## Background
Heavy trucks carry their 12 V starter batteries in an open steel tray on the frame rail. The lid gets cracked or lost, which leaves live posts open to spray, stones and dropped tools. Workshops need a new battery box lid that fits the tray and its two rubber straps.

## Goals
- One mechanic removes and refits it without tools. Mass: 4 kg at most.
- Its tread bears a 1,000 N boot without yielding and grips when wet. It is not sold as a deck plate.
- It stays seated at 3 g upward.
- Water drops at least 20 mm beyond the tray's frame-side edge. Cables and charging gas leave over that edge, which is low.
- It insulates, and clears the live posts by 20 mm.
- 10,000 a year, at a works cost of $25 or less, with tooling spread over five years.

## Constraints
Positions are from the axis of the tray's two pins; "inboard" is toward the frame.
- Pins: 16 mm, standing 14 mm out of the tray's sides.
- Tray: 3 mm sides, 436 mm over their outer faces, from 15 mm outboard to 660 mm inboard. Their top edges are 27 mm up at the pins and rise inboard at 25.7°. At 454 mm inboard they step up to 284 mm and lie level from there.
- Straps: 49 N each in service, 100 N while being hooked, pulling down and inboard at 31° from vertical.
- Reused steel keepers, one a side: 16 mm high, two M5 screws 25 mm apart along the pull, the upper one 267 mm inboard and 245 mm up.
- Posts: up to 225 mm up, at least 60 mm inside the tray's walls.
- Nothing may stand more than 15 mm outside the tray's sides or 40 mm above its level edges.
- -40 to 80 °C, battery acid, diesel, road salt and sun.
- The maker's trade is plastic truck parts. It has no paint line and no assembly bench.

---

## What a boot, a strap and a bump ask

The boot sets the strength. The tray's inner faces are 430 mm apart, so 1,000 N at mid-width gives a moment of 1,000 × 430 / 4 = 107,500 N·mm.

The bump sets the mass. Two straps hold the lid down with 2 × 49 × cos 31° = 84 N. At 3 g upward, the straps must supply twice the lid's weight, so by vertical force alone it may weigh 84 / (2 × 9.81) = 4.3 kg. The 4 kg limit therefore serves the straps as well as the mechanic.

The tray fixes most of the outline: sloping side edges, level edges near the frame, two pins and two strap lines. What stays open is how the lid finds the pins, where its sides stand, how the roof carries a boot, and what it is made of.

## Options weighed

| Choice | Option | Result at the brief's limits |
| --- | --- | --- |
| Pins | Closed holes | Each side must spring out 8 mm to pass a pin; loses |
| | Slots open downward | The lid drops on; chosen |
| Sides | Straight walls outside the tray | Keepers end 22 mm outside the tray, against 15 mm allowed; loses |
| | Walls set in above the edge, with a lip outside | Keepers end 10 mm outside; chosen |
| Roof | Flat plate | Needs 17.7 mm, so 6.4 kg for the roof alone; loses |
| | Ribs along the length | End over the low frame-side edge, with nothing under them; loses |
| | Solid ribs across | 36 mm thick beside a 4 mm wall: slow cooling and sink marks; loses |
| | Hollow ribs across | 4 mm throughout; chosen |

The flat plate is sized on the same 86 mm strip as one rib: √(6 × 107,500 / (86 × 24)) = 17.7 mm.

## Dropping onto two pins

Each side ends in a fork. The outboard prong reaches 19 mm lower than the inboard one, so it meets the pin first and tells the mechanic where the lid is. The inboard prong's flank leans at about 17° and leads the pin in. The slot narrows to 19.5 mm at the seated pin's level, which leaves a 16 mm pin about 2.4 mm of play on its outboard side and 1 mm on the other. The rounded root stands just clear of the pin, so the lid rests on the tray's edges.

The slots open along the mould's draw. Their outboard flanks lean 3°, so steel can shut against steel without a slide.

## Sides that leave room for the keepers

Above the tray's sloping edge, the side wall stands 12 mm further in than the lip. The ledge between them rests on the edge, and the lip hangs about 10 mm below that seat, outside the tray. Water runs off the lip, which also stops the lid from sliding off sideways.

Four 6 mm holes take the keepers' M5 screws, in line with the strap. At 100 N, bearing is 100 / (2 × 5 × 4) = 2.5 MPa.

Where the tray's edges become level, the side walls step out 12 mm and the roof itself lies on the edges. Only skirts remain there, reaching about 47 mm below the roof's top at first and 22 mm near the frame. They leave about 1 mm of play on each side of the tray.

Where they step out, the side walls also serve as shoulders. The straps pull the lid inboard with 2 × 49 × sin 31° = 50 N, 245 mm above the pins. If the pins took that pull, the forks would lift at about 2.5 g without friction. So the slanting inner face of each step-out stands 0.9 mm short of the step in the tray's edge and meets it before the slot meets its pin. That leaves 1.5 mm at the pins, of which the lid's shrinkage against the steel at -40 °C takes about 454 × 60 × 0.00004 = 1.1 mm. The 0.4 mm left must cover the tolerances of moulding and tray, which are still to be worked out; if they need more, the slots must be widened outboard.

The lid weighs 34 N, centred about 255 mm inboard of the pins. The frame end then holds to 1 + (84 × 267 - 50 × 39) / (34 × 255) = 3.4 g, and the forks to 1 + 84 × 393 / (34 × 405) = 3.4 g.

## A tread of hollow ribs

Seven ribs run across at 86 mm pitch, each 58 mm wide at the foot and 32 mm high. One pitch of this section has a second moment of about 88,000 mm⁴, with its lower face 19 mm from the neutral axis. Stress at mid-width is 107,500 × 19 / 88,000 = 23 MPa. The material has 80 MPa at room temperature and about half of that at 80 °C. I allow 0.6 of the hot figure, 24 MPa, which ribs 23.5 mm high would miss at 35 MPa. Sag is 1,000 × 430³ / (48 × 5,500 × 88,000) = 3.4 mm, and about twice that at 80 °C.

The 28 mm channels between the ribs drain to the sides. Each rib carries four rows of 46 studs, 4.5 mm across and 3 mm high, for grip.

## The strip between rib and tray

The plain roof beyond a rib's end is weak: an 86 mm strip has a section modulus of only 229 mm³. If the ribs stopped 182 mm from the centreline, 33 mm of it would remain near the frame, and half the boot load would give 500 × 33 / 229 = 72 MPa. So the ribs run out to 201 mm.

The worst place for a boot is on the last studs, 182 mm out. Over the sloping edges, it puts 1,000 × (209 + 182) / 418 = 935 N on the nearer side wall. The blend at the rib's foot ends 5 mm short of that wall's middle, so the roof there bears 935 × 5 / 229 = 20 MPa. Near the frame, 14 mm of plain roof remains before the tray's side, which only props it. The load there is 1,000 × (215 + 182) / 430 = 923 N, which would give 923 × 14 / 229 = 56 MPa. That is too much.

So eight gussets, 3 mm thick and 20 mm deep, run under the feet of the last two ribs and out toward the tray's sides. With two of them, the strip's modulus is about 770 mm³, and the stress at the rib's end 923 × 14 / 770 = 17 MPa. They taper away at 67° and leave about 5 mm between themselves and the skirt for the 3 mm side. The steep taper bears about 22 MPa, where one at 34° would bear about 55 MPa. That is with the load shared evenly. From the outer row of studs, 12 mm off the rib's middle, the nearer gusset takes 41/58 of it, and its taper would bear about 2 × 22 × 41 / 58 = 31 MPa. The gussets must therefore be made thicker.

The fifth rib straddles the step-outs, and its frame-side half ends over the same 14 mm of plain roof without a gusset. If that half took half the load, its 43 mm strip would bear 461 × 14 / 115 = 56 MPa. The side wall under the other half relieves it by an amount not worked out. One more gusset at each end, under that rib's frame-side foot, would bring the strip to about 461 × 14 / 385 = 17 MPa. The model does not have these two yet.

## The frame-side edge

The end over the cables has no wall, so cables pass and gas can leave, though what rises into the ribs must first spread back down. The roof runs 25 mm past the tray as a 3 mm tail with rounded corners. A lip, 2.5 mm thick and reaching 8 mm below the roof's top, makes water drop there.

## Material, tool and price

Polyethylene yields at about 25 MPa, and 0.6 of that is 15 MPa even at room temperature, below the 23 MPa in the ribs. Glass-filled nylon is strong enough, but battery acid attacks it and it costs more per kilogram. Polypropylene with 30% glass resists acid, diesel and salt, and the $25 limit favours it. Black stabilised stock needs no paint.

Forming from sheet would thin the deep corners, blur 1,288 studs and leave the forks to be trimmed by hand. At 10,000 a year, an injection mould can be spread over 50,000 lids.

| Piece | Material | Process | What it asks of the shape |
| --- | --- | --- | --- |
| Lid, 1 | PP-GF30, black | Injection moulding, single cavity, parted along the rim | 4 mm wall, 1° draft on deep walls, blended corners, tapered studs |
| Its keeper holes, 4 | – | One slide on each side | Clear of all edges |

The slides cost more tool, but save drilling 40,000 holes a year. The projected area is 0.711 × 0.457 = 0.325 m². At an assumed 35 MPa in the cavity, the press must hold about 11 MN. A gate on a stud near the middle of the tread leaves about 700 mm of flow to the farthest corner, or 175 wall thicknesses.

## From press to truck

No bought parts go into the lid. It is moulded, cooled on a fixture to limit warp of the long end wall and tail, and cleared of its sprue. At the truck, the mechanic screws on the old keepers, drops the forks over the pins, lowers the frame end and hooks the straps.

## Check against the brief

| Target | Verdict |
| --- | --- |
| Removal without tools | Met: two straps, then lift |
| 4 kg | Met: 3.4 kg |
| 1,000 N boot | Not yet met: up to 56 MPa at the fifth rib's ends until two more gussets are added, and about 31 MPa with the boot on the last rib's outer row of studs, where one gusset takes most of the load, until the gussets are thickened. Mid-rib bears 23 MPa against 24 MPa allowed at 80 °C, but that limit assumes the hot strength, which the grade's maker must confirm before release; to be tested at that heat, also with the boot at the ribs' ends and on that outer row |
| Wet grip | To be tested |
| Seated at 3 g | Met by the sums, even without friction, and to be tested: the vertical forces alone hold to (84 + 34) / 34 = 3.5 g, and with the shoulders taking the straps' inboard pull at the step in the tray's edges, each end holds to about 3.4 g; at -40 °C this isn't shown until the tolerances at the shoulders are worked out |
| Water 20 mm clear | Met along the drip lip, 22.5 mm to its inner face; water off the tail's side edges can fall nearer than 20 mm, so they need a raised bead to turn it toward the lip, which the model does not have yet; to be tested with it |
| Cables and gas | Open end provided; gas rises into the hollow ribs and could explode there, so its level in them must be tested while charging, before release. They are open below, and hydrogen spreads through still air at about 70 mm²/s, so a 32 mm rib should clear in some 32² / 70 = 15 s once the air under it is clean |
| Insulation, 20 mm to posts | Met: plastic throughout; 39 mm under the gussets, about 32 mm with the sag at 80 °C taken off |
| Pins, tray and keepers | Met: seats and holes fit the given positions to within about 0.5 mm, and the slots leave the play that the shoulders need, as drawn and before tolerances |
| Strap pull | 2.5 MPa in bearing at 100 N; creep under the steady 49 N to be tested |
| 15 mm outside the tray | Met: 10.5 mm, or 11.5 mm with side play |
| 40 mm above the level edges | Met: 39 mm, studs included |
| -40 to 80 °C, fluids, sun | To be tested; the boot's stresses are judged at 80 °C |
| 10,000 a year | Served by one single-cavity tool |
| No paint or assembly | Met: one piece, black as moulded |
| $25 | Not costed; served by polypropylene, one piece and moulded holes. Material, press time and a 50,000th of the tool must be priced before release |

These weak spots remain:

- The last ribs rely on the tray's level edges. If those are cut away or bent, a person there would break the skirts. Workshops must make such edges good before fitting the lid, as nothing else there can bear a person. Whether they can be relied on for that is still to be asked of the buyer.
- The lid does not meet the 205 kg rule for deck plates, which is about twice its design load.
- Draft moves the ledges outward as they descend, so near the pins the tray's edge bears on a narrow line where the ledge begins to round off. Wear there stays open: it must be tested, and the 7 mm blend inside the ledge made smaller if the edge cuts in.

design.py (build123d, millimetres) builds the pieces and their assembly, and ends with product, the parts list, where each made piece names the folder of its shop programs. Its other words: order: each copy with the way it comes from, and how far; stands: false if it is held, hung or bolted down; mounted: what a wall, door or bench holds; part_of: the larger machine; carries: the load of its use; yearly: how many are made in a year; spec: the ratings, loads, sizes and flows of such a product; tools: tool points with their payload.

FILE: design.py
"""Battery box lid for a heavy truck: one black injection moulding."""
from math import cos, radians, sin, tan

from build123d import *


# The origin lies in the deck's top face, over the middle of the end wall's foot.
LENGTH, WIDTH, DEPTH = 711, 457, 318
WALL = 4  # of the whole shell, whose ribs are hollow underneath
DRAFT = 1
LEAN = DEPTH * tan(radians(DRAFT))
DECK_HALF = WIDTH / 2 - LEAN
EDGE_R, CREASE_R, ROOT_R = 5, 3, 1
CHAMFER_X, CHAMFER_ANGLE = 61, 43

# Stepped rim: the ledge lies on the tray's sloping edge, the lip hangs outside it.
RIM_ANGLE = 25.7
RIM_SLOPE = tan(radians(RIM_ANGLE))
LEDGE_Z, LEDGE_W, LIP_H = -269, 12, 14
WALL_HALF = DECK_HALF - LEDGE_W
STEP_X = 466.5  # here the side walls step out to the skirts, as shoulders against the step in the tray's edges
SKIRT_START, SKIRT_END, SKIRT_END_H, SKIRT_END_ANGLE, SKIRT_R = 491, 686, 22, 7, 10

# Forks, with a flared slot that drops over a tray pin of 16 mm
LONG_PRONG_W, FORK_W, SHORT_PRONG_Z = 14, 55, -299
SLOT_MOUTH, SLOT_ROOT_W, SLOT_ROOT_Z = 24.5, 15.5, -283.5
FORK_DRAFT, PRONG_R, SLOT_R, SLOT_CORNER_R = 3, 9, 9, 3

# Clearance holes for the strap keepers' M5 screws, in line with the straps' pull.
HOLE_D, HOLE_PITCH, STRAP_ANGLE = 6, 25, 31
HOLE_X, HOLE_Z = 293, -43
STRAP_X, STRAP_Z = sin(radians(STRAP_ANGLE)), -cos(radians(STRAP_ANGLE))
HOLES = [(HOLE_X + s * STRAP_X, HOLE_Z + s * STRAP_Z) for s in (0, HOLE_PITCH)]  # the same in the far wall

# Tail with its drip lip.
TAIL_NOTCH, TAIL_T, TAIL_R = 5.5, 3, 8
TAIL_RAMP = 4  # underneath, from the deck's thickness to the tail's
DRIP_T, DRIP_H, DRIP_MARGIN = 2.5, 8, 4

# Tread.
RIBS, RIB_PITCH, TREAD_X = 7, 86, 382
RIB_W, RIB_L, RIB_H, RIB_ANGLE = 58, 402, 32, 15
RIB_CORNER_R, RIB_TOP_R, RIB_FOOT_R = 10, 6, 4
STUD_ROWS, STUDS_A_ROW, STUD_PITCH = 4, 46, 8
STUD_D, STUD_H, STUD_DRAFT = 4.5, 3, 3
RIB_XS = [TREAD_X + (i - (RIBS - 1) / 2) * RIB_PITCH for i in range(RIBS)]

# Gussets under both ends of the two ribs on the wide deck; they run out just inside the tray's sides
GUSSET_T, GUSSET_H = 3, 20
GUSSET_YS = 68, 140, 205, 214.2

# Newtons: a person on the tread, a hand stretching a strap.
TREAD_LOAD, STRAP_PULL = 1000, 100


def under_rim(reach):
    """All that lies under the side walls' lower edge, to `reach` beyond the lid."""
    flank = tan(radians(FORK_DRAFT))
    slot_x = LONG_PRONG_W + (SLOT_ROOT_Z + DEPTH) * flank
    lip_z = LEDGE_Z - LIP_H
    neck_x = FORK_W + (lip_z + FORK_W * RIM_SLOPE - SHORT_PRONG_Z) * flank
    corners = [  # x, z, radius
        (-reach, -DEPTH, 0),  # the end wall is plain and ends level with the forks
        (LONG_PRONG_W, -DEPTH, PRONG_R),
        (slot_x, SLOT_ROOT_Z, SLOT_CORNER_R),
        (slot_x + SLOT_ROOT_W, SLOT_ROOT_Z + SLOT_ROOT_W * RIM_SLOPE, SLOT_R),
        (LONG_PRONG_W + SLOT_MOUTH, SHORT_PRONG_Z, PRONG_R),
        (FORK_W, SHORT_PRONG_Z, PRONG_R),
        (neck_x, lip_z + neck_x * RIM_SLOPE, PRONG_R),
        (SKIRT_START, lip_z + SKIRT_START * RIM_SLOPE, SKIRT_R),
        (SKIRT_END - SKIRT_END_H * tan(radians(SKIRT_END_ANGLE)), -SKIRT_END_H, SKIRT_R),
        (SKIRT_END, 0, 0),
        (LENGTH + reach, 0, 0),
        (LENGTH + reach, -DEPTH - reach, 0),
        (-reach, -DEPTH - reach, 0),
    ]
    with BuildPart() as under:
        with BuildSketch(Plane.XZ) as side:
            Polygon(*[(x, z) for x, z, _ in reversed(corners)], align=None)
            for x, z, radius in corners:
                if radius:
                    fillet(side.vertices().sort_by_distance((x, z, 0))[0], radius)
        extrude(amount=WIDTH / 2 + reach, both=True)
    return under.part


def rib(inset):
    """One tread rib, standing on the deck; both lie `inset` under the outer skin."""
    narrower = 2 * inset * tan(radians(45 - RIB_ANGLE / 2))
    foot = Plane.XY.offset(-inset)
    with BuildPart() as bar:
        with BuildSketch(foot):
            Rectangle(RIB_W - narrower, RIB_L - narrower)
        extrude(amount=RIB_H)
        draft(bar.faces().filter_by(Axis.Z, reverse=True), foot, RIB_ANGLE)
        fillet(bar.edges().group_by(Axis.Z)[1], RIB_CORNER_R - inset)
        fillet(bar.faces().sort_by(Axis.Z)[-1].edges(), RIB_TOP_R - inset)
    return bar.part


def walls(side, inset):
    """A drafted block under the deck, from the near half of its plan."""
    with BuildPart() as block:
        with BuildSketch(Plane.XY.offset(-inset)):
            Polygon(*side, *[(x, -y) for x, y in reversed(side)], align=None)
            if inset:
                offset(amount=-inset, kind=Kind.INTERSECTION)
        extrude(amount=-DEPTH - WALL)
        draft(block.faces().filter_by(Axis.Z, reverse=True), Plane.XY, DRAFT)
    return block.part


def hood(inset):
    """The lid's untrimmed form as a solid: its outside at inset 0, the room inside it at WALL."""
    rim = walls([(LEAN, -DECK_HALF), (LENGTH, -DECK_HALF)], inset)
    top = walls([(LEAN, -WALL_HALF), (STEP_X, -WALL_HALF), (STEP_X + LEDGE_W, -DECK_HALF), (LENGTH, -DECK_HALF)], inset)
    tread_rib = rib(inset)
    with BuildPart() as form:
        add(rim)
        split(bisect_by=Plane((0, 0, LEDGE_Z)).rotated((0, -RIM_ANGLE, 0)).offset(-inset), keep=Keep.BOTTOM)
        add(top)
        split(bisect_by=Plane((CHAMFER_X, 0, 0)).rotated((0, -CHAMFER_ANGLE, 0)).offset(-inset), keep=Keep.BOTTOM)
        fillet([e for e in form.edges() if e.is_interior], CREASE_R + inset)
        open_edges = form.faces().sort_by(Axis.Z)[0].edges() + form.faces().sort_by(Axis.X)[-1].edges()
        fillet([e for e in form.edges() if e not in open_edges and is_sharp(e, form.part)], EDGE_R - inset)
        with Locations([(x, 0) for x in RIB_XS]):
            add(tread_rib)
        deck = form.faces().filter_by(Plane.XY).sort_by(Axis.Z)[1]
        fillet(deck.inner_wires().edges(), RIB_FOOT_R + inset)
    return form.part


def is_sharp(edge, form):
    """True where two faces meet at an angle, not in a blend."""
    first, second = (face.normal_at(edge @ 0.5) for face in form.faces() if edge in face.edges())
    return first.get_angle(second) > 5


def tail():
    """The deck's overhang at the frame end, with a drip lip under its edge."""
    length, width = LENGTH - SKIRT_END + WALL, 2 * (DECK_HALF - TAIL_NOTCH)
    end = Plane((LENGTH, 0, 0))
    with BuildPart() as plate:
        with BuildSketch(Plane.XZ):
            Polygon((SKIRT_END - length, 0), (SKIRT_END - length, -WALL), (SKIRT_END, -WALL),
                    (SKIRT_END + TAIL_RAMP, -TAIL_T), (LENGTH + length, -TAIL_T), (LENGTH + length, 0), align=None)
        extrude(amount=WIDTH / 2, both=True)
        with BuildSketch(end):
            Rectangle(2 * DRIP_T, width - 2 * DRIP_MARGIN)
        extrude(amount=-DRIP_H, taper=DRAFT)
        fillet(plate.faces().filter_by(Plane.XY).sort_by(Axis.Z)[-2].inner_wires().edges().sort_by(Axis.X)[0], ROOT_R)
        with BuildSketch(end) as outline:
            Rectangle(length, width, align=(Align.MAX, Align.CENTER))
            fillet(outline.vertices().group_by(Axis.X)[-1], TAIL_R)
        extrude(amount=-DRIP_H - WALL, taper=DRAFT, mode=Mode.INTERSECT)
    return plate.part


def gussets():
    """A pair of webs that carry one flank of a rib on toward the two sides."""
    with BuildPart() as pair:
        with BuildSketch(Plane.YZ):
            Polygon(*zip(GUSSET_YS, (0, -WALL - GUSSET_H, -WALL - GUSSET_H, -WALL / 2)), (GUSSET_YS[-1], 0), align=None)
        extrude(amount=GUSSET_T / 2, both=True)
        draft(pair.faces().filter_by(Axis.X), Plane.XY.offset(-WALL), -DRAFT)
        mirror(about=Plane.XZ)
    return pair.part


def make_lid():
    outside, room, trim, overhang, webs = hood(0), hood(WALL), under_rim(2 * LEAN), tail(), gussets()
    with BuildPart() as lid:
        # Shell with forks, lips, skirts and tail.
        add(outside)
        add(trim, mode=Mode.SUBTRACT)
        add(room, mode=Mode.SUBTRACT)
        add(overhang)
        # Gussets.
        with Locations([(x, 0) for x in RIB_XS[-2:]]), GridLocations(RIB_W, 0, 2, 1):
            add(webs)
        fillet(lid.edges(Select.NEW), ROOT_R)
        # Keeper holes.
        with BuildSketch(Plane.XZ), Locations(HOLES):
            Circle(HOLE_D / 2)
        extrude(amount=WIDTH / 2, both=True, mode=Mode.SUBTRACT)
        # Grip studs.
        with Locations([(x, 0, RIB_H + STUD_H / 2) for x in RIB_XS]):
            with GridLocations(STUD_PITCH, STUD_PITCH, STUD_ROWS, STUDS_A_ROW):
                Cone(STUD_D / 2, STUD_D / 2 - STUD_H * tan(radians(STUD_DRAFT)), STUD_H)
    return lid.part


if __name__ == "__main__":
    lid = make_lid()
    assembly = Compound(children=[
        Location((0, 0, DEPTH)) * lid,  # Lid-1
    ])

product = {
    "name": "Truck battery box lid",
    "yearly": 10000,
    "part_of": "truck battery box",
    "pieces": {"Lid": {"folder": "lid", "material": "PP-GF30", "finish": "black plastic"}},
    "order": [{"put": ["Lid-1"]}],
    "stands": False,
    "mounted": ["Lid-1"],  # not bolted: it rests on the truck's tray and pins, under two rubber straps
    "carries": [{"on": ["Lid-1"], "newtons": TREAD_LOAD}],  # with the tray's sides under the ledges and the wide deck
    "spec": {
        "size": [LENGTH, WIDTH, DEPTH + RIB_H + STUD_H],
        "grams": 3420,  # at 1.13 g/cm3
        "volts": 12,  # of the batteries under it, as the lid carries no current
        "mates": [["Lid-1", f"holes {HOLE_PITCH}"], ["Lid-1", "tray pin fork 16"], ["Lid-1", "tray edge ledge"]],
        "swap": {"pull": [0, 0, 1], "grip": "Lid-1", "release": "the tray's two rubber straps", "live": True, "tools": False},
        "loads": [
            {"on": "Lid-1", "newtons": TREAD_LOAD, "way": [0, 0, -1], "at": [TREAD_X, 0, DEPTH + RIB_H]},
            *[{"on": "Lid-1", "newtons": STRAP_PULL, "way": [STRAP_X, 0, STRAP_Z], "at": [HOLE_X, y, DEPTH + HOLE_Z]}
              for y in (-WALL_HALF, WALL_HALF)],
        ],
    },
}
